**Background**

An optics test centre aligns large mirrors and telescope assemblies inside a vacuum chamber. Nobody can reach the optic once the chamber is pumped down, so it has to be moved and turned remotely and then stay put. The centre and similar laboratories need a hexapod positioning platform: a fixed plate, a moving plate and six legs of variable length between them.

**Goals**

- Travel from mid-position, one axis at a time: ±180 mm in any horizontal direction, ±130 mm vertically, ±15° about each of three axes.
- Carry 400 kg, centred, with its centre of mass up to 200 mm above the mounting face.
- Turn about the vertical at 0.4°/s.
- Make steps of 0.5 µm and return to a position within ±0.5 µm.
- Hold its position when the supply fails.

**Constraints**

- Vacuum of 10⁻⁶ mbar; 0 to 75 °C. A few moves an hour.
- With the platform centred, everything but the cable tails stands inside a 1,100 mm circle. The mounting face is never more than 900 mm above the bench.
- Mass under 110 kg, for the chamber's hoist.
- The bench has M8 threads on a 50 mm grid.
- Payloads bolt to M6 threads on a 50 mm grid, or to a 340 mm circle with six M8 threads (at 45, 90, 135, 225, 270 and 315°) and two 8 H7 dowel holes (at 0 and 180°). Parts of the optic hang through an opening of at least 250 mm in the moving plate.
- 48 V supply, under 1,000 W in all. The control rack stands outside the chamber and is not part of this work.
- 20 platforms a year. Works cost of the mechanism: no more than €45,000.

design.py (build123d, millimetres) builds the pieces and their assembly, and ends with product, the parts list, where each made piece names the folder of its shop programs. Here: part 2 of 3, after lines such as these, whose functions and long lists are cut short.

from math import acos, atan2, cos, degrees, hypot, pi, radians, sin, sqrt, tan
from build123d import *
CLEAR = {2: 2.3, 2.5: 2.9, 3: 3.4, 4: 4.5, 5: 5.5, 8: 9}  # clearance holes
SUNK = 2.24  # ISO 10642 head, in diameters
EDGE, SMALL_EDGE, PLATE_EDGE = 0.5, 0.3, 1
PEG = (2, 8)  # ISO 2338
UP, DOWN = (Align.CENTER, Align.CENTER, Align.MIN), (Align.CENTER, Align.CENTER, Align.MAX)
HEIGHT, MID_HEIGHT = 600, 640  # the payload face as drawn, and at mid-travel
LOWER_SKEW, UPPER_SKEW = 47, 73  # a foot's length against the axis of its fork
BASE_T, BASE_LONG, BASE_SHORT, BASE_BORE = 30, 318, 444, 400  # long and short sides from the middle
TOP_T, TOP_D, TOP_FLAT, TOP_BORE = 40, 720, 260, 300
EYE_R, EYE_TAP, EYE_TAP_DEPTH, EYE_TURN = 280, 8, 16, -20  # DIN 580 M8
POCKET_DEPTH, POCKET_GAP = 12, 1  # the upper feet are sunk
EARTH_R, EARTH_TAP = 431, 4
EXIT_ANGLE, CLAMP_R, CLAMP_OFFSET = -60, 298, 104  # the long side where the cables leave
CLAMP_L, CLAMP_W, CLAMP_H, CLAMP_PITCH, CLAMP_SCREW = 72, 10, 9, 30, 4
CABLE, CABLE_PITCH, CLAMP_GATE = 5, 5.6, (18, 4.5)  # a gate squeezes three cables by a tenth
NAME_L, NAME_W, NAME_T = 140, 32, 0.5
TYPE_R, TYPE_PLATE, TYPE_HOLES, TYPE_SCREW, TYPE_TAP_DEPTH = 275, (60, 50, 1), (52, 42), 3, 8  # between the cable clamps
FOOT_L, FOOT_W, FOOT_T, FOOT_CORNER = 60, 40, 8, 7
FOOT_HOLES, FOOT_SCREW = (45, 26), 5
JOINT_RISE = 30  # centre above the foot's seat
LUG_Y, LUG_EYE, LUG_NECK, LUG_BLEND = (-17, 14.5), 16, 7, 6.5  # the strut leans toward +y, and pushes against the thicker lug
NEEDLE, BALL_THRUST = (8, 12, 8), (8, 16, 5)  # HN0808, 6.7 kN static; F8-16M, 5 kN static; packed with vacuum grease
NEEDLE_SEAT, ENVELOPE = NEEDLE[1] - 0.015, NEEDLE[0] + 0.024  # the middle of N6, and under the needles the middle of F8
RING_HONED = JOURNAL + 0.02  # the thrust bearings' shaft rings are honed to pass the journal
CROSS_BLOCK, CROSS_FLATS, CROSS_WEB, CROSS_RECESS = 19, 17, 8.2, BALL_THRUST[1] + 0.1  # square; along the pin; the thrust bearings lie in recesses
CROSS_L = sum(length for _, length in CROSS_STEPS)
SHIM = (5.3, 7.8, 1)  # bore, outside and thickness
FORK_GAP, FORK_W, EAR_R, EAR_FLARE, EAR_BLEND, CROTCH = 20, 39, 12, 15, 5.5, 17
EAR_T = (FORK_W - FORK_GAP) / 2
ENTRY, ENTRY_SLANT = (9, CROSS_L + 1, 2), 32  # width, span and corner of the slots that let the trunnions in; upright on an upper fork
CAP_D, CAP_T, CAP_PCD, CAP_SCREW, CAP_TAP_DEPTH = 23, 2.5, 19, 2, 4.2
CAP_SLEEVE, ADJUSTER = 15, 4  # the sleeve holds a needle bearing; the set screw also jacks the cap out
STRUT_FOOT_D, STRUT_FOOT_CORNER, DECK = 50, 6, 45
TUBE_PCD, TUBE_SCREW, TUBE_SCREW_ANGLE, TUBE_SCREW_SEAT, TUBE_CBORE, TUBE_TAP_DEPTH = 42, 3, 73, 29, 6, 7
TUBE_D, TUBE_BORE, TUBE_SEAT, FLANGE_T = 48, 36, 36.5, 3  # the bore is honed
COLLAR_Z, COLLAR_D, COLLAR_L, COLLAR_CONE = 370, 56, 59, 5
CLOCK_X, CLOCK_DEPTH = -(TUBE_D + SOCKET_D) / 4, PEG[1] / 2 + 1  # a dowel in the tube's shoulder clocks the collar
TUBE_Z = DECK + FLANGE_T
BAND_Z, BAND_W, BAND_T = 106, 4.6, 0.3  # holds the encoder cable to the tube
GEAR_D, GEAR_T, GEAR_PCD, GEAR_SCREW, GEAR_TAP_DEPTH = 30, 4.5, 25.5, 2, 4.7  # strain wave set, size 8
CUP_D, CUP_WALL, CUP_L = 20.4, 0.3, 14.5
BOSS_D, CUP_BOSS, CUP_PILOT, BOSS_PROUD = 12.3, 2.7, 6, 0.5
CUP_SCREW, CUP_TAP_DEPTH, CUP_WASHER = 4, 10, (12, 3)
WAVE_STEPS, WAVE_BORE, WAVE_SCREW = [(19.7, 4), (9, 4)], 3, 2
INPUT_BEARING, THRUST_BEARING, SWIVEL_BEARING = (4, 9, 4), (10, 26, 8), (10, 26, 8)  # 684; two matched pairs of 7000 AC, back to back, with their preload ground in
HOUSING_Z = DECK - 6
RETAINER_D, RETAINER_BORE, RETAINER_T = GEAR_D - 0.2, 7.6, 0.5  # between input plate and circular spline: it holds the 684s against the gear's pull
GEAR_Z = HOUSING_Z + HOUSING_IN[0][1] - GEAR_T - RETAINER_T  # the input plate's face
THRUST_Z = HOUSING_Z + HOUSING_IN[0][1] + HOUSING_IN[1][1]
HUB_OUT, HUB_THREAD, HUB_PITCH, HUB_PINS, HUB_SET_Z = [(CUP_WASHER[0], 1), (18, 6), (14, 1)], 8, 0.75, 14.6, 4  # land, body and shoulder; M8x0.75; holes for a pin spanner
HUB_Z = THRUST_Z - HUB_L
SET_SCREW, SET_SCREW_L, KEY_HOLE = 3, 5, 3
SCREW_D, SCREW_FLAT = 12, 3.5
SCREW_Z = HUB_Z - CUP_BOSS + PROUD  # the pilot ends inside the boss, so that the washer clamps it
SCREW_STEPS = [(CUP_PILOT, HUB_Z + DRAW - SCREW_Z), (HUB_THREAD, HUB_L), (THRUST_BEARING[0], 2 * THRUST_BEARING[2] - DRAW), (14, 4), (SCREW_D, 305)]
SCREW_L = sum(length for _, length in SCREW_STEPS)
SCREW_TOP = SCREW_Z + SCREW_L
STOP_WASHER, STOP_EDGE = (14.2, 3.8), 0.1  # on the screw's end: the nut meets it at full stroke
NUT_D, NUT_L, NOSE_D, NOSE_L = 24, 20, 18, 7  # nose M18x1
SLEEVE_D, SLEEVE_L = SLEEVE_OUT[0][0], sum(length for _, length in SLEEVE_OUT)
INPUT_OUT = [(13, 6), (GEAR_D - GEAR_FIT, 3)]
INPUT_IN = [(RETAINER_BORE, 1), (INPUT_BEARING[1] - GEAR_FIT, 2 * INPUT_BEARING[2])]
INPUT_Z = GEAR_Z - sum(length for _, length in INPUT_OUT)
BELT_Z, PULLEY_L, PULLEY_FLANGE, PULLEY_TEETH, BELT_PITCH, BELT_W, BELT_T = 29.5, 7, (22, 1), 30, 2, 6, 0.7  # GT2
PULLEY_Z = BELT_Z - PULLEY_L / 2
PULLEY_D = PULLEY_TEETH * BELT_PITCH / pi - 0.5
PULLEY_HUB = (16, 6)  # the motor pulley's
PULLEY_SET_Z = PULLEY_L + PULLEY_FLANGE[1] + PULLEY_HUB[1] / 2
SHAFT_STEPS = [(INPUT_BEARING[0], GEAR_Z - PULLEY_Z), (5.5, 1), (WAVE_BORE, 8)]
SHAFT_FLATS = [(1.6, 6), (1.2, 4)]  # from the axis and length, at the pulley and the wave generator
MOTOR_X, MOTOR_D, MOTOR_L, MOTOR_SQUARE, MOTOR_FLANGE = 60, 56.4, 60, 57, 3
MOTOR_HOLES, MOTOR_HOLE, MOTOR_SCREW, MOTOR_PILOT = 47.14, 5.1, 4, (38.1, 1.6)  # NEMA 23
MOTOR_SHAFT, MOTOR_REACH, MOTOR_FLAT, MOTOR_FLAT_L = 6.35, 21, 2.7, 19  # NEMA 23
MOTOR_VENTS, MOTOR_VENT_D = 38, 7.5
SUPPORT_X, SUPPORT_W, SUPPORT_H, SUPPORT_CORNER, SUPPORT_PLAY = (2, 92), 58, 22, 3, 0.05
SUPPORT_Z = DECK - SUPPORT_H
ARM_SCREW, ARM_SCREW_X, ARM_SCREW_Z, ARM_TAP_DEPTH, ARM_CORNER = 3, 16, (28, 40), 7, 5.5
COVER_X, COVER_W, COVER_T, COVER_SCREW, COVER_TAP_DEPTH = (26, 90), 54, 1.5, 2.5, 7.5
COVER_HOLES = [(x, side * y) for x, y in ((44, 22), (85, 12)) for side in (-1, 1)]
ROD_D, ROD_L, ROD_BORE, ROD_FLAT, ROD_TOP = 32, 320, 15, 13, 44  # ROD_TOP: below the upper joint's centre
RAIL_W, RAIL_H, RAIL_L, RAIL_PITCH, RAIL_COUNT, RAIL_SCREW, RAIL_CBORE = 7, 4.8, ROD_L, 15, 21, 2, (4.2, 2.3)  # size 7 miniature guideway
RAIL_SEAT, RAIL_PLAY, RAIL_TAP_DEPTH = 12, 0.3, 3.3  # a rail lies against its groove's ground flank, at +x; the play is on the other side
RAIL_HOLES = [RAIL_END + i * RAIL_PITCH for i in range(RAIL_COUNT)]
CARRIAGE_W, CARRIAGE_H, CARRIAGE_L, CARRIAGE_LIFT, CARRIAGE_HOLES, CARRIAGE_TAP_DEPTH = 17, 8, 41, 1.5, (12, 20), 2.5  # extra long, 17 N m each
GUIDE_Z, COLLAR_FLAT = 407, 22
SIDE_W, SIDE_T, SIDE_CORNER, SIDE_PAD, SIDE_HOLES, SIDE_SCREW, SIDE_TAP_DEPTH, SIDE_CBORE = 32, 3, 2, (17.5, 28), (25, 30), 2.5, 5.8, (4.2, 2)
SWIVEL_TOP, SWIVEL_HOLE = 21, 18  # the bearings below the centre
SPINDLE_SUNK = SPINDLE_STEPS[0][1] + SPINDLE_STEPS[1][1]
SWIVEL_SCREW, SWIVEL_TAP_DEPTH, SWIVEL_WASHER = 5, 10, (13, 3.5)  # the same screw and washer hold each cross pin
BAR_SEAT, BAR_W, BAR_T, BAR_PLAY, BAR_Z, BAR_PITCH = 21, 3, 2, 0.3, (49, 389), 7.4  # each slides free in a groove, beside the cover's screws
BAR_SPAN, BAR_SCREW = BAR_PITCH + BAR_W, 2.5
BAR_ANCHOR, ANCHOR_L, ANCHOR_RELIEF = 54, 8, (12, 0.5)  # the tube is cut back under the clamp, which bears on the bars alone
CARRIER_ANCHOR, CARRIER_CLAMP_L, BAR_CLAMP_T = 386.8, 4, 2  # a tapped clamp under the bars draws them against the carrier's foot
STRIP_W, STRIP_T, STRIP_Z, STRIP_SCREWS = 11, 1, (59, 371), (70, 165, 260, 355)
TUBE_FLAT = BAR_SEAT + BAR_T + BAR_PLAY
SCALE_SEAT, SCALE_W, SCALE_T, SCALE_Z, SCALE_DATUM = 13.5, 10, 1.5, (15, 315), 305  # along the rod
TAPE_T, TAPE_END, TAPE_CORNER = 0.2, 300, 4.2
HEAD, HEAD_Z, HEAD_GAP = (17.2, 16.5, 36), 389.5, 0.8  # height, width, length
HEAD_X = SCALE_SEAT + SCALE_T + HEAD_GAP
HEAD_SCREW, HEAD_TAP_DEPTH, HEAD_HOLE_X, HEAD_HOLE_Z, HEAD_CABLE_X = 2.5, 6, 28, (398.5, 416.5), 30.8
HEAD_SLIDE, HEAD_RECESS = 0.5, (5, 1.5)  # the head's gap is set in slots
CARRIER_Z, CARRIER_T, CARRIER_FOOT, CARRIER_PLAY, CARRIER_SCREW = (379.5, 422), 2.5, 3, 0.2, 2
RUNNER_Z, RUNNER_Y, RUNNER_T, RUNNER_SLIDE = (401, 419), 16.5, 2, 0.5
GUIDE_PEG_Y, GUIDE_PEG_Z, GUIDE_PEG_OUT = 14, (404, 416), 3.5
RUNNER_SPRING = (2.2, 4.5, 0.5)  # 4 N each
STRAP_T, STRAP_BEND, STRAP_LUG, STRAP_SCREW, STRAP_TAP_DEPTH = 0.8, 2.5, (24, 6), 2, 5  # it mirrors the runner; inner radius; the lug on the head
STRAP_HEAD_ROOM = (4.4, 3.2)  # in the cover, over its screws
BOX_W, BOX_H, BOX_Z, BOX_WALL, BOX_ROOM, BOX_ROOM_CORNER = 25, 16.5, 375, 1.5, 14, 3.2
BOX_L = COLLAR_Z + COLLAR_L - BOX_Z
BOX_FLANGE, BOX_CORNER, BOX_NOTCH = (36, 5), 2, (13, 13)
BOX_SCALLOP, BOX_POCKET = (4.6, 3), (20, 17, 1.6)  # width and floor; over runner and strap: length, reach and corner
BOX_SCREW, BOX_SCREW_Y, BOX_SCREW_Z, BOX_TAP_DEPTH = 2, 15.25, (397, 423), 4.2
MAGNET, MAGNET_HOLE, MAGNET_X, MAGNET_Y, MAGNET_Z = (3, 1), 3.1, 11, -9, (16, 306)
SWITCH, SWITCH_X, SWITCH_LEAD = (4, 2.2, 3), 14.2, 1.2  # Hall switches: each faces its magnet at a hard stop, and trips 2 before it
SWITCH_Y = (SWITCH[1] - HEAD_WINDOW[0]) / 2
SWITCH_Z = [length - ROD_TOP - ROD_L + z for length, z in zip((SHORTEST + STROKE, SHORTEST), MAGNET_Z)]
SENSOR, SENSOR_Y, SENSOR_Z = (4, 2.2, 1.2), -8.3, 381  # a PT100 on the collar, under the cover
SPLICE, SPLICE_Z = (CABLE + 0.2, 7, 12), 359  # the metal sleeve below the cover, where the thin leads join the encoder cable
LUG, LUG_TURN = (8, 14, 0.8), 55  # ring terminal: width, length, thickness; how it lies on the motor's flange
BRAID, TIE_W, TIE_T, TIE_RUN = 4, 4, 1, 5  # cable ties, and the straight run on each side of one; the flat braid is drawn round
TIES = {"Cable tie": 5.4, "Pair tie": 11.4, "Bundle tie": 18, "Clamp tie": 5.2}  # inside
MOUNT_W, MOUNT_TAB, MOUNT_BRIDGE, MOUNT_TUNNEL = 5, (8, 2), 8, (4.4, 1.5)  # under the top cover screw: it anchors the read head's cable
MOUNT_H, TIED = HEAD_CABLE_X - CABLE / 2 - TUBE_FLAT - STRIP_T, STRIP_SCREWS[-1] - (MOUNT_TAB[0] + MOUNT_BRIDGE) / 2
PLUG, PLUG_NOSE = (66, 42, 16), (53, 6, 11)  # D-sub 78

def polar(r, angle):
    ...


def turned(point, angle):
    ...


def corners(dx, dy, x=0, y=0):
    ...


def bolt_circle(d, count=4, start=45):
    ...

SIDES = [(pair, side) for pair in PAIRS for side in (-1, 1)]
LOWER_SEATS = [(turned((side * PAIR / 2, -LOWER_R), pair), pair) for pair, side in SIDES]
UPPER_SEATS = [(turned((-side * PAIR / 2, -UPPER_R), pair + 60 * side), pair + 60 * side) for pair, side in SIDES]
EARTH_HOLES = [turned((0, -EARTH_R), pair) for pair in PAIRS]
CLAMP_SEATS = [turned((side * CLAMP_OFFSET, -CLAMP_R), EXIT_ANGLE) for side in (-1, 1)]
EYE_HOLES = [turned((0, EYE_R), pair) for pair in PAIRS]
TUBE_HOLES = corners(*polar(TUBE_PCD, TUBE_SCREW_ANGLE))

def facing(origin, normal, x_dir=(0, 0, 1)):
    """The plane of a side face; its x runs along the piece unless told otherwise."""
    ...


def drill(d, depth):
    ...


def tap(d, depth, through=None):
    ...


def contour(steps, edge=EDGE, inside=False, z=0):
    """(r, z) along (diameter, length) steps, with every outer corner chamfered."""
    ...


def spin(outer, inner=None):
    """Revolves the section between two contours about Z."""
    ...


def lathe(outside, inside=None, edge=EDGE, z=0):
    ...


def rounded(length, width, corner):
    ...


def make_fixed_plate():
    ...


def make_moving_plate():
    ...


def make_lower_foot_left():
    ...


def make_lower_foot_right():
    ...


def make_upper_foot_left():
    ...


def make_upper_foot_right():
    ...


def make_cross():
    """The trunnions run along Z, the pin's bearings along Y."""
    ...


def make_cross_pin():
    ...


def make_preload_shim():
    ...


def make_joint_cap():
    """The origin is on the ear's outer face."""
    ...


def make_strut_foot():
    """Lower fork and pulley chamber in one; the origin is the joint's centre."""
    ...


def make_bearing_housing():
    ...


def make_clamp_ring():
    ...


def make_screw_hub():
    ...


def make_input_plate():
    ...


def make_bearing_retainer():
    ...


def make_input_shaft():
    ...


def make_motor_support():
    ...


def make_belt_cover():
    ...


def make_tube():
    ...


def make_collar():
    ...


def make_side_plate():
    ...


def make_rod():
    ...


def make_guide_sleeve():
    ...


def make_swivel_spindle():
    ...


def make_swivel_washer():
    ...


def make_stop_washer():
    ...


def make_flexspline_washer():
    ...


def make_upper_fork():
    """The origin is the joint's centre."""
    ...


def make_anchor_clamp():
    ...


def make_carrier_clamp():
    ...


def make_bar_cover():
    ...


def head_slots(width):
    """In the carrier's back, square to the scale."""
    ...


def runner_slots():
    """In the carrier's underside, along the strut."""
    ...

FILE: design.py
def make_head_carrier():
    """A plate beside the read head, a foot on the measuring bars and a runner; the origin is on the collar's flat."""
    low = (Align.MIN,) * 3
    with BuildPart() as carrier:
        with Locations((0, HEAD[1] / 2)):
            Box(BOX_ROOM - CARRIER_PLAY, CARRIER_T, CARRIER_Z[1] - CARRIER_Z[0], align=low)
        with Locations((0, HEAD[1] / 2, RUNNER_Z[0] - CARRIER_Z[0])):
            Box(RUNNER_T, RUNNER_Y - HEAD[1] / 2, RUNNER_Z[1] - RUNNER_Z[0], align=low)
        extrude(runner_slots(), RUNNER_T, mode=Mode.SUBTRACT)
        with Locations((BAR_T, -BAR_SPAN / 2)):
            Box(CARRIER_FOOT, (BAR_SPAN + HEAD[1]) / 2, BAR_Z[1] - CARRIER_Z[0], align=low)
        with Locations(facing((BAR_T + CARRIER_FOOT, 0, CARRIER_ANCHOR - CARRIER_Z[0]), (1, 0, 0))):
            drill(CLEAR[CARRIER_SCREW], CARRIER_FOOT)
        for width, depth in (HEAD_RECESS, (CLEAR[HEAD_SCREW], CARRIER_T)):
            extrude(head_slots(width), -depth, mode=Mode.SUBTRACT)
    return carrier.part


BOX_HOLES = [(z - BOX_Z - BOX_L / 2, side * BOX_SCREW_Y) for z in BOX_SCREW_Z for side in (-1, 1)]
BOX_PEGS = [(z - BOX_Z - BOX_L / 2, -GUIDE_PEG_Y) for z in GUIDE_PEG_Z]
BOX_STRAP_SCREWS = [(x, -y) for x, y in BOX_PEGS]


def scallops():
    """Round the screws' heads, open to the flange's edges."""
    with BuildSketch(Plane.XY.offset(BOX_SCALLOP[1])) as outline:
        for x, y in BOX_HOLES:
            SlotCenterPoint((x, 1.2 * y), (x, y), BOX_SCALLOP[0])
    return outline.sketch


def flange_pockets():
    """Over the runner, and over the heat strap."""
    length, reach, corner = BOX_POCKET
    with BuildSketch() as outline:
        with Locations((sum(RUNNER_Z) / 2 - BOX_Z - BOX_L / 2, -reach)):
            RectangleRounded(length, reach / 2, corner, align=(Align.CENTER, Align.MIN))
        mirror(about=Plane.XZ)
    return outline.sketch


def head_cover_outlines():
    """Walls, flange and room."""
    return rounded(BOX_L, BOX_W, BOX_CORNER), rounded(BOX_L, BOX_FLANGE[0], BOX_CORNER), rounded(BOX_L - 2 * BOX_WALL, BOX_W - 2 * BOX_WALL, BOX_ROOM_CORNER)


def make_head_cover():
    """Open side down; X runs up the strut."""
    walls, flange, room = head_cover_outlines()
    with BuildPart() as cover:
        extrude(flange, BOX_FLANGE[1])
        extrude(walls, BOX_H)
        chamfer(cover.edges().group_by(Axis.Z)[-1], EDGE)
        extrude(room, BOX_ROOM, mode=Mode.SUBTRACT)
        with Locations((-BOX_L / 2, 0)):
            Box(4 * BOX_WALL, *BOX_NOTCH, align=UP, mode=Mode.SUBTRACT)
        with Locations(*[(x, y, BOX_FLANGE[1]) for x, y in BOX_HOLES]):
            drill(CLEAR[BOX_SCREW], BOX_FLANGE[1])
        extrude(scallops(), BOX_FLANGE[1] - BOX_SCALLOP[1], mode=Mode.SUBTRACT)
        extrude(flange_pockets(), RUNNER_T + RUNNER_SPRING[2], (0, 0, 1), mode=Mode.SUBTRACT)
        with Locations(*[Pos(x, y) * Rot(X=180) for x, y in BOX_PEGS]):
            drill(CLEAR[BOX_SCREW], GUIDE_PEG_OUT + SMALL_EDGE)
        with Locations(*[Pos(x, y) * Rot(X=180) for x, y in BOX_STRAP_SCREWS]):
            drill(*STRAP_HEAD_ROOM)
    return cover.part


def clamp_outline():
    return rounded(CLAMP_L, CLAMP_W, BOX_CORNER)


def make_cable_clamp():
    with BuildPart() as clamp:
        extrude(clamp_outline(), CLAMP_H)
        with GridLocations(CLAMP_PITCH, 0, 2, 1):
            Box(CLAMP_GATE[0], CLAMP_W, CLAMP_GATE[1], align=UP, mode=Mode.SUBTRACT)
        with Locations((0, 0, CLAMP_H)), GridLocations(CLAMP_PITCH, 0, 3, 1):
            drill(CLEAR[CLAMP_SCREW], CLAMP_H)
    return clamp.part


def nameplate_outline():
    return rounded(NAME_L, NAME_W, 1)


def make_nameplate():
    with BuildPart() as plate:
        extrude(nameplate_outline(), NAME_T)
    return plate.part


def type_plate_outline():
    with BuildSketch() as outline:
        RectangleRounded(*TYPE_PLATE[:2], BOX_CORNER)
        with GridLocations(*TYPE_HOLES, 2, 2):
            Circle(CLEAR[TYPE_SCREW] / 2, mode=Mode.SUBTRACT)
    return outline.sketch


def make_type_plate():
    with BuildPart() as plate:
        extrude(type_plate_outline(), TYPE_PLATE[2])
    return plate.part


# ================================================================ bought pieces
KEY = {2: 1.5, 2.5: 2, 3: 2.5, 4: 3, 5: 4, 8: 6}
HEADS = {"ISO4762": {2: 3.8, 2.5: 4.5, 3: 5.5, 4: 7, 5: 8.5, 8: 13}, "ISO7380": {2.5: 4.7, 3: 5.7, 4: 7.6}}


def make_screw(norm, d, length):
    tip, r = 0.12 * d, HEADS.get(norm, {}).get(d, SUNK * d) / 2
    head = {
        "ISO4762": [(d / 2, 0), (r, 0), (r, 0.9 * d), (0.91 * r, d)],
        "ISO7380": [(d / 2, 0), (r, 0), (r, 0.08 * d), (0.91 * r, 0.22 * d), (0.7 * r, 0.42 * d), (0.45 * r, 0.55 * d)],
        "ISO10642": [(d / 2, d / 2 - r), (r, 0)],
        "ISO4026": [(d / 2, 0)],
    }[norm]
    key = KEY[d] if norm == "ISO4762" else d / 2 if norm == "ISO4026" else 0.6 * d
    with BuildPart() as screw:
        spin([(d / 2 - tip, -length), (d / 2, tip - length), *head])
        with BuildSketch(Plane.XY.offset(head[-1][1])):
            RegularPolygon(key / 2, 6, major_radius=False)
        extrude(amount=-0.5 * d, mode=Mode.SUBTRACT)
    return screw.part


def make_ring(bore, outside, width, edge=0.15):
    with BuildPart() as ring:
        lathe([(outside, width)], [(bore, width)], edge)
    return ring.part


def make_bearing(bore, outside, width):
    """Inner and outer ring."""
    race, edge = bore + 0.32 * (outside - bore), min(SMALL_EDGE, bore / 25)
    return make_ring(bore, race, width, edge), make_ring(race + 0.1, outside, width, edge)


def make_ball_thrust(bore, outside, width):
    """The housing ring, and on it the shaft ring with the balls."""
    with BuildPart() as shaft_ring:
        lathe([(outside - 0.2, width / 2)], [(RING_HONED, width / 2)], SMALL_EDGE, width / 2)
    return make_ring(bore + 0.2, outside, width / 2, SMALL_EDGE), shaft_ring.part


def make_peg():
    with BuildPart() as peg:
        lathe([PEG], edge=0.2)
    return peg.part


def make_magnet():
    with BuildPart() as magnet:
        lathe([MAGNET], edge=0.15)
    return magnet.part


def make_ball_screw():
    with BuildPart() as screw:
        lathe(SCREW_STEPS, edge=SMALL_EDGE)
        with Locations((0, 0, SCREW_L)):
            tap(SWIVEL_SCREW, SWIVEL_TAP_DEPTH)
        with Locations(Rot(X=180)):
            tap(CUP_SCREW, CUP_TAP_DEPTH)
        with Locations((SCREW_FLAT, 0, HUB_Z + HUB_SET_Z - SCREW_Z)):  # spotted through the hub, once that is tight
            Box(SCREW_D, SCREW_D, SET_SCREW + 1, align=(Align.MIN, Align.CENTER, Align.CENTER), mode=Mode.SUBTRACT)
    return screw.part


def make_ball_nut():
    with BuildPart() as nut:
        spin(contour([(NUT_D, NUT_L), (NOSE_D, NOSE_L)], z=-NUT_L), contour([(SCREW_D + 0.1, NUT_L + NOSE_L)], STOP_EDGE, True, -NUT_L))
    return nut.part


def make_circular_spline():
    with BuildPart() as spline:
        lathe([(GEAR_D, GEAR_T)], [(CUP_D + 0.1, GEAR_T)], SMALL_EDGE)
        with Locations(*[(x, y, GEAR_T) for x, y in bolt_circle(GEAR_PCD)]):
            drill(CLEAR[GEAR_SCREW], GEAR_T)
    return spline.part


def make_flexspline():
    with BuildPart() as cup:
        Cylinder(CUP_D / 2, CUP_L - BOSS_PROUD, align=UP)
        Cylinder(CUP_D / 2 - CUP_WALL, CUP_L - BOSS_PROUD - CUP_WALL, align=UP, mode=Mode.SUBTRACT)
        with Locations((0, 0, CUP_L)):
            Cylinder(BOSS_D / 2, CUP_BOSS, align=DOWN)
            drill(CUP_PILOT, CUP_BOSS)
    return cup.part


WAVE_SET_Z = WAVE_STEPS[0][1] + WAVE_STEPS[1][1] / 2


def make_wave_generator():
    with BuildPart() as wave:
        lathe(WAVE_STEPS, [(WAVE_BORE, sum(length for _, length in WAVE_STEPS))], SMALL_EDGE)
        with Locations(facing((WAVE_STEPS[1][0] / 2, 0, WAVE_SET_Z), (1, 0, 0))):
            drill(WAVE_SCREW, WAVE_STEPS[1][0] / 2)
    return wave.part


def make_pulley(bore, boss=0):
    """With a boss that spaces it from a bearing, or else with the two flanges that guide the belt, and a hub."""
    with BuildPart() as pulley:
        with BuildSketch():
            Circle(PULLEY_D / 2)
            with PolarLocations(PULLEY_D / 2 - 0.2, PULLEY_TEETH):
                Circle(0.55, mode=Mode.SUBTRACT)
        extrude(amount=PULLEY_L)
        if boss:
            Cylinder(SHAFT_STEPS[1][0] / 2, PULLEY_L + boss, align=UP)
        else:
            with Locations((0, 0, -PULLEY_FLANGE[1]), (0, 0, PULLEY_L)):
                Cylinder(PULLEY_FLANGE[0] / 2, PULLEY_FLANGE[1], align=UP)
            lathe([PULLEY_HUB], edge=SMALL_EDGE, z=PULLEY_L + PULLEY_FLANGE[1])
        Hole(bore / 2)
        with Locations(facing((PULLEY_D / 2, 0, PULLEY_L / 2 if boss else PULLEY_SET_Z), (1, 0, 0))):
            drill(SET_SCREW, PULLEY_D / 2)
    return pulley.part


def make_belt():
    with BuildPart() as belt:
        with BuildSketch():
            SlotCenterPoint((MOTOR_X / 2, 0), (MOTOR_X, 0), PULLEY_D + 2 * BELT_T)
            SlotCenterPoint((MOTOR_X / 2, 0), (MOTOR_X, 0), PULLEY_D, mode=Mode.SUBTRACT)
        extrude(amount=BELT_W / 2, both=True)
    return belt.part


def make_motor_stator():
    with BuildPart() as stator:
        with BuildSketch():
            RectangleRounded(MOTOR_SQUARE, MOTOR_SQUARE, 5)
            with GridLocations(MOTOR_HOLES, MOTOR_HOLES, 2, 2):
                Circle(MOTOR_HOLE / 2, mode=Mode.SUBTRACT)
        extrude(amount=MOTOR_FLANGE)
        Cylinder(MOTOR_D / 2, MOTOR_L, align=UP)
        chamfer(stator.edges().group_by(Axis.Z)[-1], PLATE_EDGE)
        Cylinder(MOTOR_PILOT[0] / 2, MOTOR_PILOT[1], align=DOWN)
        with Locations((0, 0, MOTOR_L - 10)):
            drill(32.4, MOTOR_L - 17)
        with Locations((0, 0, MOTOR_L)):
            drill(MOTOR_SHAFT + 0.05, MOTOR_L + MOTOR_PILOT[1])
            with Locations(*bolt_circle(MOTOR_VENTS, 8, 22.5)):
                drill(MOTOR_VENT_D, 8)
    return stator.part


def make_motor_rotor():
    with BuildPart() as rotor:
        lathe([(MOTOR_SHAFT, MOTOR_REACH + 7.2), (32, MOTOR_L - 17.4), (MOTOR_SHAFT, 9)], edge=SMALL_EDGE, z=-MOTOR_REACH)
        with Locations((MOTOR_FLAT, 0, -MOTOR_REACH)):
            Box(MOTOR_SHAFT, MOTOR_SHAFT, MOTOR_FLAT_L, align=(Align.MIN, Align.CENTER, Align.MIN), mode=Mode.SUBTRACT)
    return rotor.part


def rail_section(play=0):
    """Seat on y = 0, with a raceway in each flank."""
    with BuildSketch() as section:
        Rectangle(RAIL_W + 2 * play, RAIL_H + play, align=(Align.CENTER, Align.MIN))
        chamfer(section.vertices().group_by(Axis.Y)[0], 0.4)
        with Locations((-RAIL_W / 2, RAIL_H - 1.5), (RAIL_W / 2, RAIL_H - 1.5)):
            Circle(0.7 - play, mode=Mode.SUBTRACT)
    return section.sketch


def make_rail():
    with BuildPart() as rail:
        extrude(rail_section(), RAIL_L)
        with Locations(*[facing((0, RAIL_H, z), (0, 1, 0)) for z in RAIL_HOLES]):
            drill(*RAIL_CBORE)
            drill(CLEAR[RAIL_SCREW], RAIL_H)
    return rail.part


def make_carriage():
    with BuildPart() as carriage:
        with BuildSketch():
            with Locations((0, CARRIAGE_LIFT)):
                Rectangle(CARRIAGE_W, CARRIAGE_H - CARRIAGE_LIFT, align=(Align.CENTER, Align.MIN))
            add(rail_section(0.04), mode=Mode.SUBTRACT)
        extrude(amount=CARRIAGE_L / 2, both=True)
        with Locations(facing((0, CARRIAGE_H, 0), (0, 1, 0), (1, 0, 0))), GridLocations(*CARRIAGE_HOLES, 2, 2):
            drill(RAIL_SCREW, CARRIAGE_TAP_DEPTH)
    return carriage.part


def make_block(*size):
    with BuildPart() as block:
        Box(*size, align=UP)
    return block.part


HEAD_THREADS = [(HEAD_HOLE_X - HEAD_X, side, z - HEAD_Z) for side in (-1, 1) for z in HEAD_HOLE_Z]


def make_read_head():
    with BuildPart() as head:
        Box(*HEAD, align=(Align.MIN, Align.CENTER, Align.MIN))
        with Locations(*[facing((x, side * HEAD[1] / 2, z), (0, side, 0)) for x, side, z in HEAD_THREADS]):
            drill(HEAD_SCREW, HEAD_TAP_DEPTH)
    return head.part


def make_heat_strap():
    """From the read head's free side, round a slack bend, on to the collar; the origin is on the collar's flat, at the head's lower end."""
    face, holes, (start, end) = -HEAD[1] / 2, HEAD_HOLE_X - BAR_SEAT, (z - HEAD_Z for z in RUNNER_Z)
    with BuildPart() as strap:
        with BuildSketch(Plane.XY.offset(start)) as section:
            Polygon((0, face), (0, -RUNNER_Y), (STRAP_T, -RUNNER_Y), (STRAP_T, face - STRAP_T), (holes, face - STRAP_T), (holes, face), align=None)
            for corner, radius in (((STRAP_T, face - STRAP_T), STRAP_BEND), ((0, face), STRAP_BEND + STRAP_T)):
                fillet(section.vertices().sort_by_distance(corner)[0], radius)
        extrude(amount=end - start)
        with Locations((holes, face - STRAP_T / 2, sum(HEAD_HOLE_Z) / 2 - HEAD_Z)):
            Box(STRAP_LUG[1], STRAP_T, STRAP_LUG[0])
        with Locations(*[facing((holes, face, z - HEAD_Z), (0, 1, 0)) for z in HEAD_HOLE_Z]):
            drill(CLEAR[HEAD_SCREW], STRAP_T)
        with Locations(*[facing((STRAP_T, -GUIDE_PEG_Y, z - HEAD_Z), (1, 0, 0)) for z in GUIDE_PEG_Z]):
            drill(CLEAR[STRAP_SCREW], STRAP_T)
    return strap.part


BANDED = TUBE_FLAT + STRIP_T + CABLE / 2  # the cable's middle, under the band


def make_tube_band():
    """Round the tube and the cable, with its buckle on one of the two straights."""
    angle = degrees(acos((TUBE_D - CABLE) / 2 / BANDED))

    def girth(more):
        r, (x, y) = TUBE_D / 2 + more, polar(CABLE / 2 + more, angle)
        with BuildSketch() as outline:
            with BuildLine():
                ThreePointArc(polar(r, angle), (-r, 0), polar(r, -angle))
                Line(polar(r, -angle), (BANDED + x, -y))
                ThreePointArc((BANDED + x, -y), (BANDED + CABLE / 2 + more, 0), (BANDED + x, y))
                Line((BANDED + x, y), polar(r, angle))
            make_face()
        return outline.sketch

    with BuildPart() as band:
        extrude(girth(BAND_T) - girth(0), BAND_W / 2, both=True)
        with Locations(Location(polar(TUBE_D / 2, angle), angle)):
            Box(2.5, 8, BAND_W + 1, align=(Align.MIN, Align.MAX, Align.CENTER))
    return band.part


def make_lifting_eye():
    """DIN 580 M8."""
    with BuildPart() as eye:
        spin([(3.2, -13), (4, -12.2), (4, 0), (10, 0), (10, 3), (6, 7)])
        with Locations((0, 0, 18)):
            Torus(14, 4, rotation=(90, 0, 90))
    return eye.part


def make_braid_terminal():
    width, length, thickness = LUG
    with BuildPart() as terminal:
        with BuildSketch():
            Circle(width / 2)
            Rectangle(length - width / 2, width, align=(Align.MIN, Align.CENTER))
            Circle(CLEAR[EARTH_TAP] / 2, mode=Mode.SUBTRACT)
        extrude(amount=thickness)
    return terminal.part


def make_tie(inside, span=0):
    """Round, or drawn out by span along Y round cables that lie side by side."""
    with BuildPart() as tie:
        with BuildSketch():
            SlotCenterToCenter(span, inside + 2 * TIE_T, 90) if span else Circle(inside / 2 + TIE_T)
            with Locations((inside / 2 + TIE_T, 0)):
                Rectangle(3, TIE_W, align=(Align.MIN, Align.CENTER) if span else (Align.CENTER, Align.CENTER))
            SlotCenterToCenter(span, inside, 90, mode=Mode.SUBTRACT) if span else Circle(inside / 2, mode=Mode.SUBTRACT)
        extrude(amount=TIE_W / 2, both=True)
    return tie.part


def make_mount_tie(inside):
    """Round the cable, and under the tie mount's bridge at -X."""
    reach = CABLE / 2 + MOUNT_H - MOUNT_TUNNEL[1]
    with BuildPart() as tie:
        with BuildSketch():
            for more, mode in ((TIE_T, Mode.ADD), (0, Mode.SUBTRACT)):
                Circle(inside / 2 + more, mode=mode)
                Rectangle(reach + more, inside + 2 * more, align=(Align.MAX, Align.CENTER), mode=mode)
            with Locations((0, inside / 2 + TIE_T)):
                Rectangle(TIE_W, 2, align=(Align.CENTER, Align.MIN))
        extrude(amount=TIE_W / 2, both=True)
    return tie.part


def make_tie_mount():
    """A tab for the screw, and a bridge for the tie at -X."""
    with BuildPart() as mount:
        Box(MOUNT_TAB[0], MOUNT_W, MOUNT_TAB[1], align=UP)
        Hole(CLEAR[BAR_SCREW] / 2)
        with Locations((TIED - STRIP_SCREWS[-1], 0)):
            Box(MOUNT_BRIDGE, MOUNT_W, MOUNT_H, align=UP)
            Box(MOUNT_TUNNEL[0], MOUNT_W, MOUNT_TUNNEL[1], align=UP, mode=Mode.SUBTRACT)
    return mount.part


def make_plug():
    """Lies flat; the cables enter at the origin, from +Y."""
    with BuildPart() as plug:
        with BuildSketch():
            Polygon((-PLUG[0] / 2, -PLUG[1]), (PLUG[0] / 2, -PLUG[1]), (PLUG[0] / 2, -PLUG[1] / 2), (PLUG[0] / 5, 0), (-PLUG[0] / 5, 0), (-PLUG[0] / 2, -PLUG[1] / 2), align=None)
        extrude(amount=PLUG[2])
        chamfer(plug.edges(), PLATE_EDGE)
        with BuildSketch(Plane.XZ.offset(PLUG[1])):
            with Locations((0, PLUG[2] / 2)):
                RectangleRounded(PLUG_NOSE[0], PLUG_NOSE[2], 3)
        extrude(amount=PLUG_NOSE[1])
    return plug.part


# Set screws, the screws that set a preload, and all screws in what turns, are locked with vacuum epoxy.
SCREWS = {  # stainless, but for the flexspline's; those in blind holes are vented, and drawn solid
    "Foot screw": ("ISO4762", FOOT_SCREW, 20),
    "Cap screw": ("ISO4762", CAP_SCREW, 6),
    "Cap set screw": ("ISO4026", ADJUSTER, 5),
    "Tube screw": ("ISO4762", TUBE_SCREW, 25),
    "Gear screw": ("ISO4762", GEAR_SCREW, 12),
    "Flexspline screw": ("ISO10642", CUP_SCREW, 12),
    "Set screw": ("ISO4026", SET_SCREW, SET_SCREW_L),
    "Wave set screw": ("ISO4026", WAVE_SCREW, 3),
    "Motor screw": ("ISO4762", MOTOR_SCREW, 14),
    "Support screw": ("ISO7380", ARM_SCREW, 10),
    "Belt cover screw": ("ISO7380", COVER_SCREW, 8),
    "Rail screw": ("ISO4762", RAIL_SCREW, 5),
    "Carriage screw": ("ISO4762", RAIL_SCREW, 5),
    "Side plate screw": ("ISO4762", SIDE_SCREW, 8),
    "Swivel screw": ("ISO10642", SWIVEL_SCREW, 12),
    "Stop screw": ("ISO10642", SWIVEL_SCREW, 12),
    "Anchor screw": ("ISO7380", BAR_SCREW, 6),
    "Head screw": ("ISO7380", HEAD_SCREW, 6),
    "Bar cover screw": ("ISO7380", BAR_SCREW, 5),
    "Tie mount screw": ("ISO7380", BAR_SCREW, 6),
    "Strap screw": ("ISO4762", STRAP_SCREW, 5),
    "Carrier screw": ("ISO4762", CARRIER_SCREW, 8),
    "Head cover screw": ("ISO4762", BOX_SCREW, 6),
    "Clamp screw": ("ISO7380", CLAMP_SCREW, 16),
    "Type plate screw": ("ISO7380", TYPE_SCREW, 8),
    "Earth screw": ("ISO7380", EARTH_TAP, 10),
}


# ================================================================ the six legs
def platform(x=0, y=0, z=0, rx=0, ry=0, rz=0):
    """The moving plate's underside, for a pose of the payload face's middle from mid-travel."""
    return Pos(x, y, MID_HEIGHT + z) * Rot(rx, ry, rz) * Pos(Z=-TOP_T)


TOP = platform(z=HEIGHT - MID_HEIGHT)
X, Y, Z, FLIP = Vector(1, 0, 0), Vector(0, 1, 0), Vector(0, 0, 1), Rot(X=180)


def way(frame, direction):
    return (frame * Pos(direction)).position - frame.position


def on(x, y, z, normal, x_dir=Z):
    return facing((x, y, z), normal, x_dir).location

class Leg:
    """A leg's frames: z along the strut, x toward its motor."""

    def __init__(self, number, top=TOP):
        self.number, self.side = number, SIDES[number - 1][1]
        (lower, lower_angle), (upper, upper_angle) = LOWER_SEATS[number - 1], UPPER_SEATS[number - 1]
        self.lower_foot = Pos(*lower, BASE_T) * Rot(Z=lower_angle - self.side * LOWER_SKEW)
        self.upper_foot = top * Pos(*upper, POCKET_DEPTH) * Rot(Z=upper_angle + self.side * UPPER_SKEW + 180) * FLIP
        self.low, self.high = ((foot * Pos(Z=JOINT_RISE)).position for foot in (self.lower_foot, self.upper_foot))
        self.length, self.axis = (self.high - self.low).length, (self.high - self.low).normalized()
        self.lower_pin, self.upper_pin = way(self.lower_foot, Y), way(self.upper_foot, Y)
        self.out = self.lower_pin.cross(self.axis).normalized() * self.side
        self.across = self.upper_pin.cross(self.axis).normalized()
        self.strut = Plane(self.low, self.out, self.axis).location
        self.rod = self.strut * Pos(Z=self.length - ROD_TOP - ROD_L)
        self.fork = Plane(self.high, self.across, self.axis).location
        self.lower_cross = Plane(self.low, self.lower_pin.cross(self.out), self.out).location
        self.upper_cross = Plane(self.high, self.upper_pin.cross(self.across), self.across).location
        self.lean = degrees(atan2(hypot(self.axis.X, self.axis.Y), self.axis.Z))
        self.upper_side = -self.side  # the sign of y on the side of the strut that looks up
        self.seats = {}
        self.seat_joints()
        self.seat_drive()
        self.seat_guides()
        self.seat_measuring_path()

    def at(self, *point):
        return (self.strut * Pos(*point)).position

    def toward(self, *direction):
        return way(self.strut, Vector(direction).normalized())

    def body(self, name):
        return name if name in ("base", "platform") else f"{name} {self.number}"

    def seat(self, piece, body, frame, *spots):
        self.seats.setdefault(piece, []).extend((self.body(body), frame * spot) for spot in spots or [Pos()])

    def seat_bearings(self, name, inner, outer, frame, z, width):
        for ring, body in (("inner", inner), ("outer", outer)):
            self.seat(f"{name} {ring}", body, frame, Pos(Z=z), Pos(Z=z + width))

    def seat_joints(self):
        hand = "left" if self.side < 0 else "right"
        ends = (("Lower", "base", self.lower_foot, LOWER_SKEW, self.lower_cross, "strut", self.strut), ("Upper", "platform", self.upper_foot, UPPER_SKEW, self.upper_cross, "fork", self.fork * Rot(X=-ENTRY_SLANT)))
        for end, plate, foot, skew, cross, yoke, ears in ends:
            middle, pin = f"{end.lower()} cross", foot * on(0, LUG_Y[0], JOINT_RISE, Y)
            self.seat(f"{end} foot {hand}", plate, foot)
            self.seat("Foot screw", plate, foot, *[Pos(*turned(p, self.side * skew), FOOT_T) for p in corners(*FOOT_HOLES)])
            self.seat("Cross pin", plate, pin, Pos(Z=SHIM[2]))
            self.seat("Preload shim", plate, pin)
            self.seat("Swivel washer", plate, pin, FLIP)
            self.seat("Swivel screw", plate, pin, FLIP * Pos(Z=SWIVEL_WASHER[1]))
            self.seat("Cross", middle, cross)
            self.seat("Needle bearing", middle, cross, on(0, -NEEDLE[2] / 2, 0, Y))
            for ring, body in (("housing", middle), ("shaft", plate)):
                self.seat(f"Pin bearing {ring} ring", body, cross, *[on(0, s * CROSS_WEB / 2, 0, Y * s) for s in (-1, 1)])
            caps = [on(s * FORK_W / 2, 0, 0, X * s) for s in (-1, 1)]
            self.seat("Joint cap", yoke, ears, *caps)
            self.seat("Needle bearing", yoke, ears, *[cap * Pos(Z=-EAR_T) for cap in caps])
            self.seat("Cap screw", yoke, ears, *[cap * Pos(*p, CAP_T) for cap in caps for p in bolt_circle(CAP_PCD)])
            self.seat("Cap set screw", yoke, ears, *[on(s * (CROSS_L / 2 + SCREWS["Cap set screw"][2]), 0, 0, X * s) for s in (-1, 1)])
        lowest = -SWIVEL_TOP - 2 * SWIVEL_BEARING[2]
        self.seat("Upper fork", "fork", self.fork)
        self.seat_bearings("Swivel bearing", "rod", "fork", self.fork, lowest, SWIVEL_BEARING[2])
        self.seat("Clamp ring", "fork", self.fork, Pos(Z=lowest) * FLIP)
        self.seat("Swivel spindle", "rod", self.rod, Pos(Z=ROD_L - SPINDLE_SUNK))
        self.seat("Swivel washer", "rod", self.rod, Pos(Z=ROD_L + ROD_TOP - SWIVEL_TOP))
        self.seat("Swivel screw", "rod", self.rod, Pos(Z=ROD_L + ROD_TOP - SWIVEL_TOP + SWIVEL_WASHER[1]))

    def seat_drive(self):
        strut, motor = self.strut, self.strut * Pos(MOTOR_X, 0)
        self.seat("Strut foot", "strut", strut)
        self.seat("Bearing housing", "strut", strut, Pos(Z=HOUSING_Z))
        self.seat("Tube screw", "strut", strut, *[Pos(*p, TUBE_SCREW_SEAT) * FLIP for p in TUBE_HOLES])
        self.seat_bearings("Thrust bearing", "screw", "strut", strut, THRUST_Z, THRUST_BEARING[2])
        self.seat("Clamp ring", "strut", strut, Pos(Z=THRUST_Z + 2 * THRUST_BEARING[2]))
        self.seat("Ball screw", "screw", strut, Pos(Z=SCREW_Z))
        self.seat("Stop washer", "screw", strut, Pos(Z=SCREW_TOP))
        self.seat("Stop screw", "screw", strut, Pos(Z=SCREW_TOP + STOP_WASHER[1]))
        self.seat("Screw hub", "screw", strut, Pos(Z=HUB_Z))
        self.seat("Set screw", "screw", strut, on(SCREW_FLAT + SET_SCREW_L, 0, HUB_Z + HUB_SET_Z, X))
        self.seat("Flexspline", "screw", strut, Pos(Z=HUB_Z - CUP_L))
        self.seat("Flexspline washer", "screw", strut, Pos(Z=HUB_Z - CUP_BOSS) * FLIP)
        self.seat("Flexspline screw", "screw", strut, Pos(Z=HUB_Z - CUP_BOSS - CUP_WASHER[1]) * FLIP)
        self.seat("Circular spline", "strut", strut, Pos(Z=GEAR_Z + RETAINER_T))
        self.seat("Bearing retainer", "strut", strut, Pos(Z=GEAR_Z))
        self.seat("Input plate", "strut", strut, Pos(Z=INPUT_Z))
        self.seat("Gear screw", "strut", strut, *[Pos(*p, GEAR_Z - INPUT_OUT[1][1]) * FLIP for p in bolt_circle(GEAR_PCD)])
        self.seat_bearings("Input bearing", "input", "strut", strut, INPUT_Z + INPUT_IN[0][1], INPUT_BEARING[2])
        self.seat("Input shaft", "input", strut, Pos(Z=PULLEY_Z))
        self.seat("Wave generator", "input", strut, Pos(Z=GEAR_Z + SHAFT_STEPS[1][1]))
        self.seat("Wave set screw", "input", strut, on(SHAFT_FLATS[1][0] + SCREWS["Wave set screw"][2], 0, GEAR_Z + SHAFT_STEPS[1][1] + WAVE_SET_Z, X))
        self.seat("Input pulley", "input", strut, Pos(Z=PULLEY_Z))
        self.seat("Set screw", "input", strut, on(SHAFT_FLATS[0][0] + SET_SCREW_L, 0, BELT_Z, X))
        self.seat("Belt", "strut", strut, Pos(Z=BELT_Z))
        self.seat("Motor stator", "strut", motor, Pos(Z=DECK))
        self.seat("Motor rotor", "rotor", motor, Pos(Z=DECK))
        self.seat("Motor pulley", "rotor", motor, Pos(Z=PULLEY_Z))
        self.seat("Set screw", "rotor", motor, on(MOTOR_FLAT + SET_SCREW_L, 0, PULLEY_Z + PULLEY_SET_Z, X))
        earthed = (-MOTOR_HOLES / 2, self.upper_side * MOTOR_HOLES / 2)
        self.braid = motor * Pos(*earthed, DECK + MOTOR_FLANGE) * Rot(Z=self.upper_side * LUG_TURN)
        self.seat("Braid terminal", "strut", self.braid)
        self.seat("Motor screw", "strut", motor, *[Pos(*p, DECK + MOTOR_FLANGE + LUG[2] * (p == earthed)) for p in corners(MOTOR_HOLES, MOTOR_HOLES)])
        self.seat("Motor support", "strut", strut, Pos(Z=SUPPORT_Z))
        self.seat("Support screw", "strut", strut, *[on(ARM_SCREW_X, s * SUPPORT_W / 2, z, Y * s) for s in (-1, 1) for z in ARM_SCREW_Z])
        self.seat("Belt cover", "strut", strut, Pos(Z=SUPPORT_Z - COVER_T))
        self.seat("Belt cover screw", "strut", strut, *[Pos(*p, SUPPORT_Z - COVER_T) * FLIP for p in COVER_HOLES])
        self.earth = Pos(*EARTH_HOLES[(self.number - 1) // 2], BASE_T + LUG[2] * (self.side > 0)) * Rot(Z=SIDES[self.number - 1][0] + 90 - 90 * self.side)
        self.seat("Braid terminal", "base", self.earth)

    def seat_guides(self):
        strut, rod, both = self.strut, self.rod, (Rot(), Rot(Z=180))
        self.seat("Tube", "strut", strut, Pos(Z=TUBE_Z))
        self.seat("Tube band", "strut", strut, Pos(Z=BAND_Z))
        self.seat("Dowel", "strut", strut, Pos(CLOCK_X, 0, COLLAR_Z - PEG[1] / 2))
        self.seat("Collar", "strut", strut, Pos(Z=COLLAR_Z))
        plates = [turn * on(0, COLLAR_FLAT, GUIDE_Z, Y, -X) for turn in both]
        self.seat("Side plate", "strut", strut, *plates)
        self.seat("Side plate screw", "strut", strut, *[plate * Pos(*p, SIDE_T) for plate in plates for p in corners(*SIDE_HOLES)])
        self.seat("Carriage screw", "strut", strut, *[plate * Pos(*p, SIDE_T - SIDE_CBORE[1]) for plate in plates for p in corners(*CARRIAGE_HOLES)])
        self.seat("Carriage", "strut", strut, *[turn * Pos(0, RAIL_SEAT, GUIDE_Z) for turn in both])
        self.seat("Rod", "rod", rod)
        self.seat("Ball nut", "rod", rod)
        self.seat("Guide sleeve", "rod", rod, Pos(Z=-SLEEVE_L))
        self.seat("Set screw", "rod", rod, on(NUT_D / 2 + SET_SCREW_L, 0, -SLEEVE_L / 2, X), on(-NOSE_D / 2 - SET_SCREW_L, 0, NOSE_L / 2, -X))
        self.seat("Rail", "rod", rod, *[turn * Pos(0, RAIL_SEAT) for turn in both])
        self.seat("Rail screw", "rod", rod, *[turn * on(0, RAIL_SEAT + RAIL_H - RAIL_CBORE[1], z, Y) for turn in both for z in RAIL_HOLES])

    def seat_measuring_path(self):
        strut, rod = self.strut, self.rod
        self.seat("Scale tape", "rod", rod, on(SCALE_SEAT - TAPE_T, 0, (SCALE_Z[0] + TAPE_END) / 2, X))
        self.seat("Encoder scale", "rod", rod, on(SCALE_SEAT, 0, sum(SCALE_Z) / 2, X))
        self.seat("Limit magnet", "rod", rod, *[on(MAGNET_X, MAGNET_Y, z, X) for z in MAGNET_Z])
        self.seat("Lower measuring bar", "strut", strut, *[on(BAR_SEAT, side * BAR_PITCH / 2, sum(BAR_Z) / 2, X) for side in (-1, 1)])
        self.seat("Anchor clamp", "strut", strut, on(BAR_SEAT + BAR_T, 0, BAR_ANCHOR, X))
        self.seat("Anchor screw", "strut", strut, on(BAR_SEAT + BAR_T + BAR_CLAMP_T, 0, BAR_ANCHOR, X))
        self.seat("Bar cover", "strut", strut, on(TUBE_FLAT, 0, STRIP_Z[0], X))
        self.seat("Bar cover screw", "strut", strut, *[on(TUBE_FLAT + STRIP_T, 0, z, X) for z in STRIP_SCREWS[:-1]])
        mount = on(TUBE_FLAT + STRIP_T, 0, STRIP_SCREWS[-1], X)
        self.seat("Tie mount", "strut", strut, mount)
        self.seat("Tie mount screw", "strut", strut, mount * Pos(Z=MOUNT_TAB[1]))
        self.seat("Dowel", "strut", strut, *[on(BAR_SEAT + GUIDE_PEG_OUT - PEG[1], GUIDE_PEG_Y, z, X) for z in GUIDE_PEG_Z])
        self.seat("Runner spring washer", "strut", strut, *[on(BAR_SEAT + RUNNER_T, GUIDE_PEG_Y, z, X) for z in GUIDE_PEG_Z])
        self.seat("Head carrier", "strut", strut, Pos(BAR_SEAT, 0, CARRIER_Z[0]))
        self.seat("Carrier clamp", "strut", strut, on(BAR_SEAT - BAR_CLAMP_T, 0, CARRIER_ANCHOR, X))
        self.seat("Carrier screw", "strut", strut, on(BAR_SEAT + BAR_T + CARRIER_FOOT, 0, CARRIER_ANCHOR, X))
        self.seat("Encoder read head", "strut", strut, Pos(HEAD_X, 0, HEAD_Z))
        self.seat("Head screw", "strut", strut, *[on(HEAD_HOLE_X, HEAD[1] / 2 + CARRIER_T - HEAD_RECESS[1], z, Y) for z in HEAD_HOLE_Z])
        self.seat("Heat strap", "strut", strut, Pos(BAR_SEAT, 0, HEAD_Z))
        self.seat("Head screw", "strut", strut, *[on(HEAD_HOLE_X, -HEAD[1] / 2 - STRAP_T, z, -Y) for z in HEAD_HOLE_Z])
        self.seat("Strap screw", "strut", strut, *[on(BAR_SEAT + STRAP_T, -GUIDE_PEG_Y, z, X) for z in GUIDE_PEG_Z])
        self.seat("Temperature sensor", "strut", strut, on(BAR_SEAT, SENSOR_Y, SENSOR_Z, X))
        self.seat("Splice sleeve", "strut", strut, Pos(HEAD_CABLE_X, 0, SPLICE_Z))
        self.seat("Limit switch", "strut", strut, *[on(SWITCH_X, SWITCH_Y, z, X) for z in SWITCH_Z])
        cover = on(BAR_SEAT, 0, BOX_Z + BOX_L / 2, X)
        self.seat("Head cover", "strut", strut, cover)
        self.seat("Head cover screw", "strut", strut, *[cover * Pos(*p, BOX_SCALLOP[1]) for p in BOX_HOLES])


LEGS = [Leg(number) for number in range(1, 7)]


def places(piece):
    return [at for leg in LEGS for _, at in leg.seats.get(piece, [])]


def copies(leg, piece, body=None):
    """The names of a leg's copies of a piece, or of those on one of its bodies."""
    before = sum(len(other.seats.get(piece, [])) for other in LEGS[: leg.number - 1])
    return [f"{piece}-{before + i}" for i, (owner, _) in enumerate(leg.seats.get(piece, []), 1) if body is None or owner == leg.body(body)]


def numbered(piece, count):
    return [f"{piece}-{i + 1}" for i in range(count)]


NAMEPLATE = TOP * Rot(Z=EXIT_ANGLE + 180) * on(0, -TOP_FLAT, TOP_T / 2, -Y, X)

# ================================================================ harness
# Each leg has a motor cable and an encoder cable. They hang as a pair, gather in two bundles of six, and pass under the clamps.
PLUGS = [Pos(-472, -318) * Rot(Z=-62), Pos(-452, -372) * Rot(Z=-12)]
BUNDLES = [(4, 5, 6), (3, 1, 2)]  # the legs under each clamp
LOOPS = {
    1: [(-94, -268, 108), (0, -234, 88), (70, -222, 104), (104, -182, 100), (56, -160, 74)],
    2: [(104, -270, 110), (62, -238, 86), (38, -205, 70)],
    3: [(350, -15, 145), (313, -91, 120), (236, -147, 90), (147, -163, 72), (50, -190, 58)],
    4: [(143, 305, 160), (64, 265, 150), (-4, 144, 120), (-53, 82, 92)],
    5: [(-182, 240, 132), (-180, 165, 120), (-152, 112, 104), (-126, 62, 84)],
    6: [(-290, 36, 146), (-222, 88, 128), (-156, 98, 104), (-128, 58, 82)],
}
GATHERED = [[(-135, 14, 62), (-192, -5, 48)], [(-29, -189, 56), (-88, -196, 48)]]
TAILS = [[(-380, -148, 17), (-444, -290, 11)], [(-340, -246, 17), (-425, -310, 11)]]
HANGING = 120  # the height on the strut where the pair leaves it
CLAMP_TIE, CLAMP_TIE_RISE = 15, 1.5  # a tie round each three cables, ahead of their clamp


def headings(points):
    return [(b - a).normalized() for a, b in zip([points[0], *points], [*points[1:], points[-1]])]


def tied(point, heading):
    return [(point + heading * end * TIE_RUN, heading) for end in (-1, 1)]


def harness():
    """The cables and the windings' leads as (body, point, heading) rows, and the ties as (piece, body, place)."""
    cables, leads, ties = [], [], []
    leaving = Vector(0, -1, 0).rotate(Axis.Z, EXIT_ANGLE)
    for legs, seat, gathered, tail, plug in zip(BUNDLES, CLAMP_SEATS, GATHERED, TAILS, PLUGS):
        clamp, inlet = Vector(*seat, BASE_T + CLAMP_GATE[1] / 2), (plug * Pos(Z=PLUG[2] / 2)).position
        trunk = [Vector(p) for p in (*gathered, clamp, *tail, inlet)]
        trunk_ways = headings(trunk)
        trunk_ways[0], trunk_ways[-1] = (trunk_ways[0] + leaving * 0.3 - Y * (0.5 * (legs[0] == 4))).normalized(), way(plug, -Y)
        ties += [("Bundle tie", "base", Plane(trunk[i], z_dir=trunk_ways[i]).location) for i in (1, 3, 4)]
        ahead = Z * CLAMP_TIE_RISE - leaving * CLAMP_TIE
        ties += [("Clamp tie", "base", Plane(clamp + Z.cross(leaving) * side * CLAMP_PITCH / 2 + ahead, Z, leaving).location) for side in (-1, 1)]
        for column, leg in enumerate(LEGS[number - 1] for number in legs):
            under, at, toward = -leg.upper_side, leg.at, leg.toward
            meeting, going = at(34, 66 * under, HANGING), toward(-0.4, under, 0.45)
            loop = [Vector(p) for p in LOOPS[leg.number]]
            loop_ways = headings([meeting, *loop, trunk[0]])[1:-1]
            starts = (
                [(at(HEAD_CABLE_X, 0, HEAD_Z), -leg.axis), *tied(at(HEAD_CABLE_X, 0, TIED), -leg.axis), (at(29, 0, STRIP_SCREWS[1]), -leg.axis), *tied(at(BANDED, 0, BAND_Z), -leg.axis), (at(34, 22 * under, BAND_Z - 28), toward(0.3, under, 0))],
                [(at(MOTOR_X - 10, 0, DECK + MOTOR_L), leg.axis), (at(MOTOR_X - 12, 14 * under, HANGING + 5), toward(-0.25, under, 0.4))],
            )
            ties += [("Cable tie", leg.body("strut"), leg.strut * Pos(HEAD_CABLE_X, 0, TIED)), ("Pair tie", leg.body("strut"), Plane(meeting, z_dir=going).location), ("Pair tie", "base", Plane(loop[0], z_dir=loop_ways[0]).location)]
            for row, start in zip((-1, 1), starts):
                beside = lambda p, d, u=0: (p + Z.cross(d).normalized() * u * CABLE_PITCH + d.cross(Z.cross(d)).normalized() * row * CABLE_PITCH / 2, d)
                slot = 2 * column + (row > 0)
                in_clamp = clamp + Z.cross(leaving) * ((slot // 3 - 0.5) * CLAMP_PITCH + (slot % 3 - 1) * CABLE_PITCH)
                lying = [beside(p, d, column - 1) for p, d in zip(trunk, trunk_ways)]
                lying[1:5] = [*tied(*lying[1]), (in_clamp + ahead, leaving), *[(in_clamp + leaving * CLAMP_W * end, leaving) for end in (-0.5, 1)], *tied(*lying[3]), *tied(*lying[4])]
                hanging = list(map(beside, loop, loop_ways))
                cables.append([(leg.body("strut"), *p) for p in (*start, *tied(*beside(meeting, going)))] + [("base", *p) for p in (*tied(*hanging[0]), *hanging[1:], *lying)])
            # The windings' leads lie bare up to the first tie, and run on to the plug inside the motor cable's sleeve.
            bare = [(at(MOTOR_X - 4, 6 * under, DECK + MOTOR_L), leg.axis), (at(MOTOR_X - 7, 20 * under, HANGING), toward(-0.3, under, 0.2))]
            leads.append([(leg.body("strut"), *p) for p in bare] + cables[-1][len(starts[-1]) :])
    return cables, leads, ties


def braid(leg):
    """From the motor's flange, round the support and through a slack bight, to the fixed plate."""
    tail, side = Pos(LUG[1] - LUG[0] / 2, 0, (LUG[2] + BRAID) / 2), leg.upper_side
    return [
        (leg.body("strut"), (leg.braid * tail).position, way(leg.braid, X)),
        (leg.body("strut"), leg.at(MOTOR_X - 2, 45 * side, BELT_Z + 3), leg.toward(0.25, 0.1 * side, -1)),
        ("base", (leg.earth * Pos(60, 18 * side, 20)).position, way(leg.earth, Vector(-0.6, -0.3 * side, -0.75).normalized())),
        ("base", (leg.earth * tail).position, way(leg.earth, -X)),
    ]


def thin_leads(leg):
    """From both Hall switches, under the heat strap, and from the PT100: out through the cover's notch, into the splice."""
    down, rising, inside = (0, 0, -1), (1, 0, -1), SWITCH_X + SWITCH[2] / 2
    lower, upper = (z - SWITCH[0] / 2 for z in SWITCH_Z)

    def spliced(angle):
        x, y = polar(sum(SPLICE[:2]) / 4, angle)
        return (HEAD_CABLE_X + x, y, SPLICE_Z + SPLICE[2]), down

    runs = (
        [((inside, SWITCH_Y, lower), down), ((23, SWITCH_Y, HEAD_Z - 1), rising), ((29.5, -5, BOX_Z + 2), (0.2, 0.6, -1)), spliced(-100)],
        [((inside, SWITCH_Y, upper), down), ((19, SWITCH_Y, lower + 4), down), ((25, SWITCH_Y, HEAD_Z + 1), rising), ((31.5, -5, BOX_Z + 2), (0.2, 0.6, -1)), spliced(-70)],
        [((BAR_SEAT + SENSOR[2], SENSOR_Y, SENSOR_Z + 1), (1, 0, 0)), ((27.3, -5, BOX_Z + 2), (0.4, 0.6, -1)), spliced(-130)],
    )
    return [[(leg.body("strut"), leg.at(*point), leg.toward(*heading)) for point, heading in run] for run in runs]


CABLES, LEADS, TIE_SEATS = harness()


def tie_places(piece):
    return [at for name, _, at in TIE_SEATS if name == piece]


if __name__ == "__main__":
    screw = {name: make_screw(*size) for name, size in SCREWS.items()}
    lower_foot_left, lower_foot_right = make_lower_foot_left(), make_lower_foot_right()
    upper_foot_left, upper_foot_right = make_upper_foot_left(), make_upper_foot_right()
    cross, cross_pin, joint_cap, needle_bearing = make_cross(), make_cross_pin(), make_joint_cap(), make_ring(ENVELOPE, *NEEDLE[1:])
    (housing_ring, shaft_ring), preload_shim = make_ball_thrust(*BALL_THRUST), make_preload_shim()
    strut_foot, bearing_housing, clamp_ring, screw_hub = make_strut_foot(), make_bearing_housing(), make_clamp_ring(), make_screw_hub()
    thrust_inner, thrust_outer = make_bearing(*THRUST_BEARING)
    input_inner, input_outer = make_bearing(*INPUT_BEARING)
    swivel_inner, swivel_outer = make_bearing(*SWIVEL_BEARING)
    ball_screw, ball_nut, guide_sleeve = make_ball_screw(), make_ball_nut(), make_guide_sleeve()
    circular_spline, flexspline, wave_generator = make_circular_spline(), make_flexspline(), make_wave_generator()
    flexspline_washer, bearing_retainer = make_flexspline_washer(), make_bearing_retainer()
    input_plate, input_shaft, belt = make_input_plate(), make_input_shaft(), make_belt()
    input_pulley, motor_pulley = make_pulley(INPUT_BEARING[0], INPUT_Z + INPUT_IN[0][1] - PULLEY_Z - PULLEY_L), make_pulley(MOTOR_SHAFT)
    motor_stator, motor_rotor, motor_support, belt_cover = make_motor_stator(), make_motor_rotor(), make_motor_support(), make_belt_cover()
    tube, tube_band, collar, side_plate = make_tube(), make_tube_band(), make_collar(), make_side_plate()
    rod, rail, carriage = make_rod(), make_rail(), make_carriage()
    swivel_spindle, swivel_washer, upper_fork = make_swivel_spindle(), make_swivel_washer(), make_upper_fork()
    lower_bar, bar_cover = make_block(BAR_Z[1] - BAR_Z[0], BAR_W, BAR_T), make_bar_cover()
    anchor_clamp, carrier_clamp, scale_tape = make_anchor_clamp(), make_carrier_clamp(), make_block(TAPE_END - SCALE_Z[0], SCALE_W, TAPE_T)
    encoder_scale, read_head = make_block(SCALE_Z[1] - SCALE_Z[0], SCALE_W, SCALE_T), make_read_head()
    head_carrier, head_cover, limit_switch, magnet = make_head_carrier(), make_head_cover(), make_block(*SWITCH), make_magnet()
    heat_strap, temperature_sensor, splice_sleeve = make_heat_strap(), make_block(*SENSOR), make_ring(*SPLICE)
    braid_terminal, stop_washer = make_braid_terminal(), make_stop_washer()
    dowel, runner_spring, tie_mount = make_peg(), make_ring(*RUNNER_SPRING, edge=0), make_tie_mount()
    cable_tie, clamp_tie = make_mount_tie(TIES["Cable tie"]), make_tie(TIES["Clamp tie"], 2 * CABLE_PITCH)
    pair_tie, bundle_tie = make_tie(TIES["Pair tie"]), make_tie(TIES["Bundle tie"])
    lifting_eye, cable_clamp, plug = make_lifting_eye(), make_cable_clamp(), make_plug()

    assembly = Compound(children=[
        Location() * make_fixed_plate(),  # Fixed plate-1
        TOP * make_moving_plate(),  # Moving plate-1
        NAMEPLATE * make_nameplate(),  # Nameplate-1
        Rot(Z=EXIT_ANGLE) * Pos(0, -TYPE_R, BASE_T) * make_type_plate(),  # Type plate-1
        *[TOP * Pos(*p, TOP_T) * Rot(Z=EYE_TURN) * lifting_eye for p in EYE_HOLES],  # Lifting eye
        *[at * lower_foot_left for at in places("Lower foot left")],  # Lower foot left
        *[at * lower_foot_right for at in places("Lower foot right")],  # Lower foot right
        *[at * upper_foot_left for at in places("Upper foot left")],  # Upper foot left
        *[at * upper_foot_right for at in places("Upper foot right")],  # Upper foot right
        *[at * cross for at in places("Cross")],  # Cross
        *[at * cross_pin for at in places("Cross pin")],  # Cross pin
        *[at * preload_shim for at in places("Preload shim")],  # Preload shim
        *[at * needle_bearing for at in places("Needle bearing")],  # Needle bearing
        *[at * housing_ring for at in places("Pin bearing housing ring")],  # Pin bearing housing ring
        *[at * shaft_ring for at in places("Pin bearing shaft ring")],  # Pin bearing shaft ring
        *[at * joint_cap for at in places("Joint cap")],  # Joint cap
        *[at * strut_foot for at in places("Strut foot")],  # Strut foot
        *[at * bearing_housing for at in places("Bearing housing")],  # Bearing housing
        *[at * thrust_inner for at in places("Thrust bearing inner")],  # Thrust bearing inner
        *[at * thrust_outer for at in places("Thrust bearing outer")],  # Thrust bearing outer
        *[at * clamp_ring for at in places("Clamp ring")],  # Clamp ring
        *[at * ball_screw for at in places("Ball screw")],  # Ball screw
        *[at * ball_nut for at in places("Ball nut")],  # Ball nut
        *[at * stop_washer for at in places("Stop washer")],  # Stop washer
        *[at * screw_hub for at in places("Screw hub")],  # Screw hub
        *[at * flexspline for at in places("Flexspline")],  # Flexspline
        *[at * flexspline_washer for at in places("Flexspline washer")],  # Flexspline washer
        *[at * circular_spline for at in places("Circular spline")],  # Circular spline
        *[at * wave_generator for at in places("Wave generator")],  # Wave generator
        *[at * input_plate for at in places("Input plate")],  # Input plate
        *[at * bearing_retainer for at in places("Bearing retainer")],  # Bearing retainer
        *[at * input_inner for at in places("Input bearing inner")],  # Input bearing inner
        *[at * input_outer for at in places("Input bearing outer")],  # Input bearing outer
        *[at * input_shaft for at in places("Input shaft")],  # Input shaft
        *[at * input_pulley for at in places("Input pulley")],  # Input pulley
        *[at * motor_pulley for at in places("Motor pulley")],  # Motor pulley
        *[at * belt for at in places("Belt")],  # Belt
        *[at * motor_stator for at in places("Motor stator")],  # Motor stator
        *[at * motor_rotor for at in places("Motor rotor")],  # Motor rotor
        *[at * motor_support for at in places("Motor support")],  # Motor support
        *[at * belt_cover for at in places("Belt cover")],  # Belt cover
        *[at * tube for at in places("Tube")],  # Tube
        *[at * tube_band for at in places("Tube band")],  # Tube band
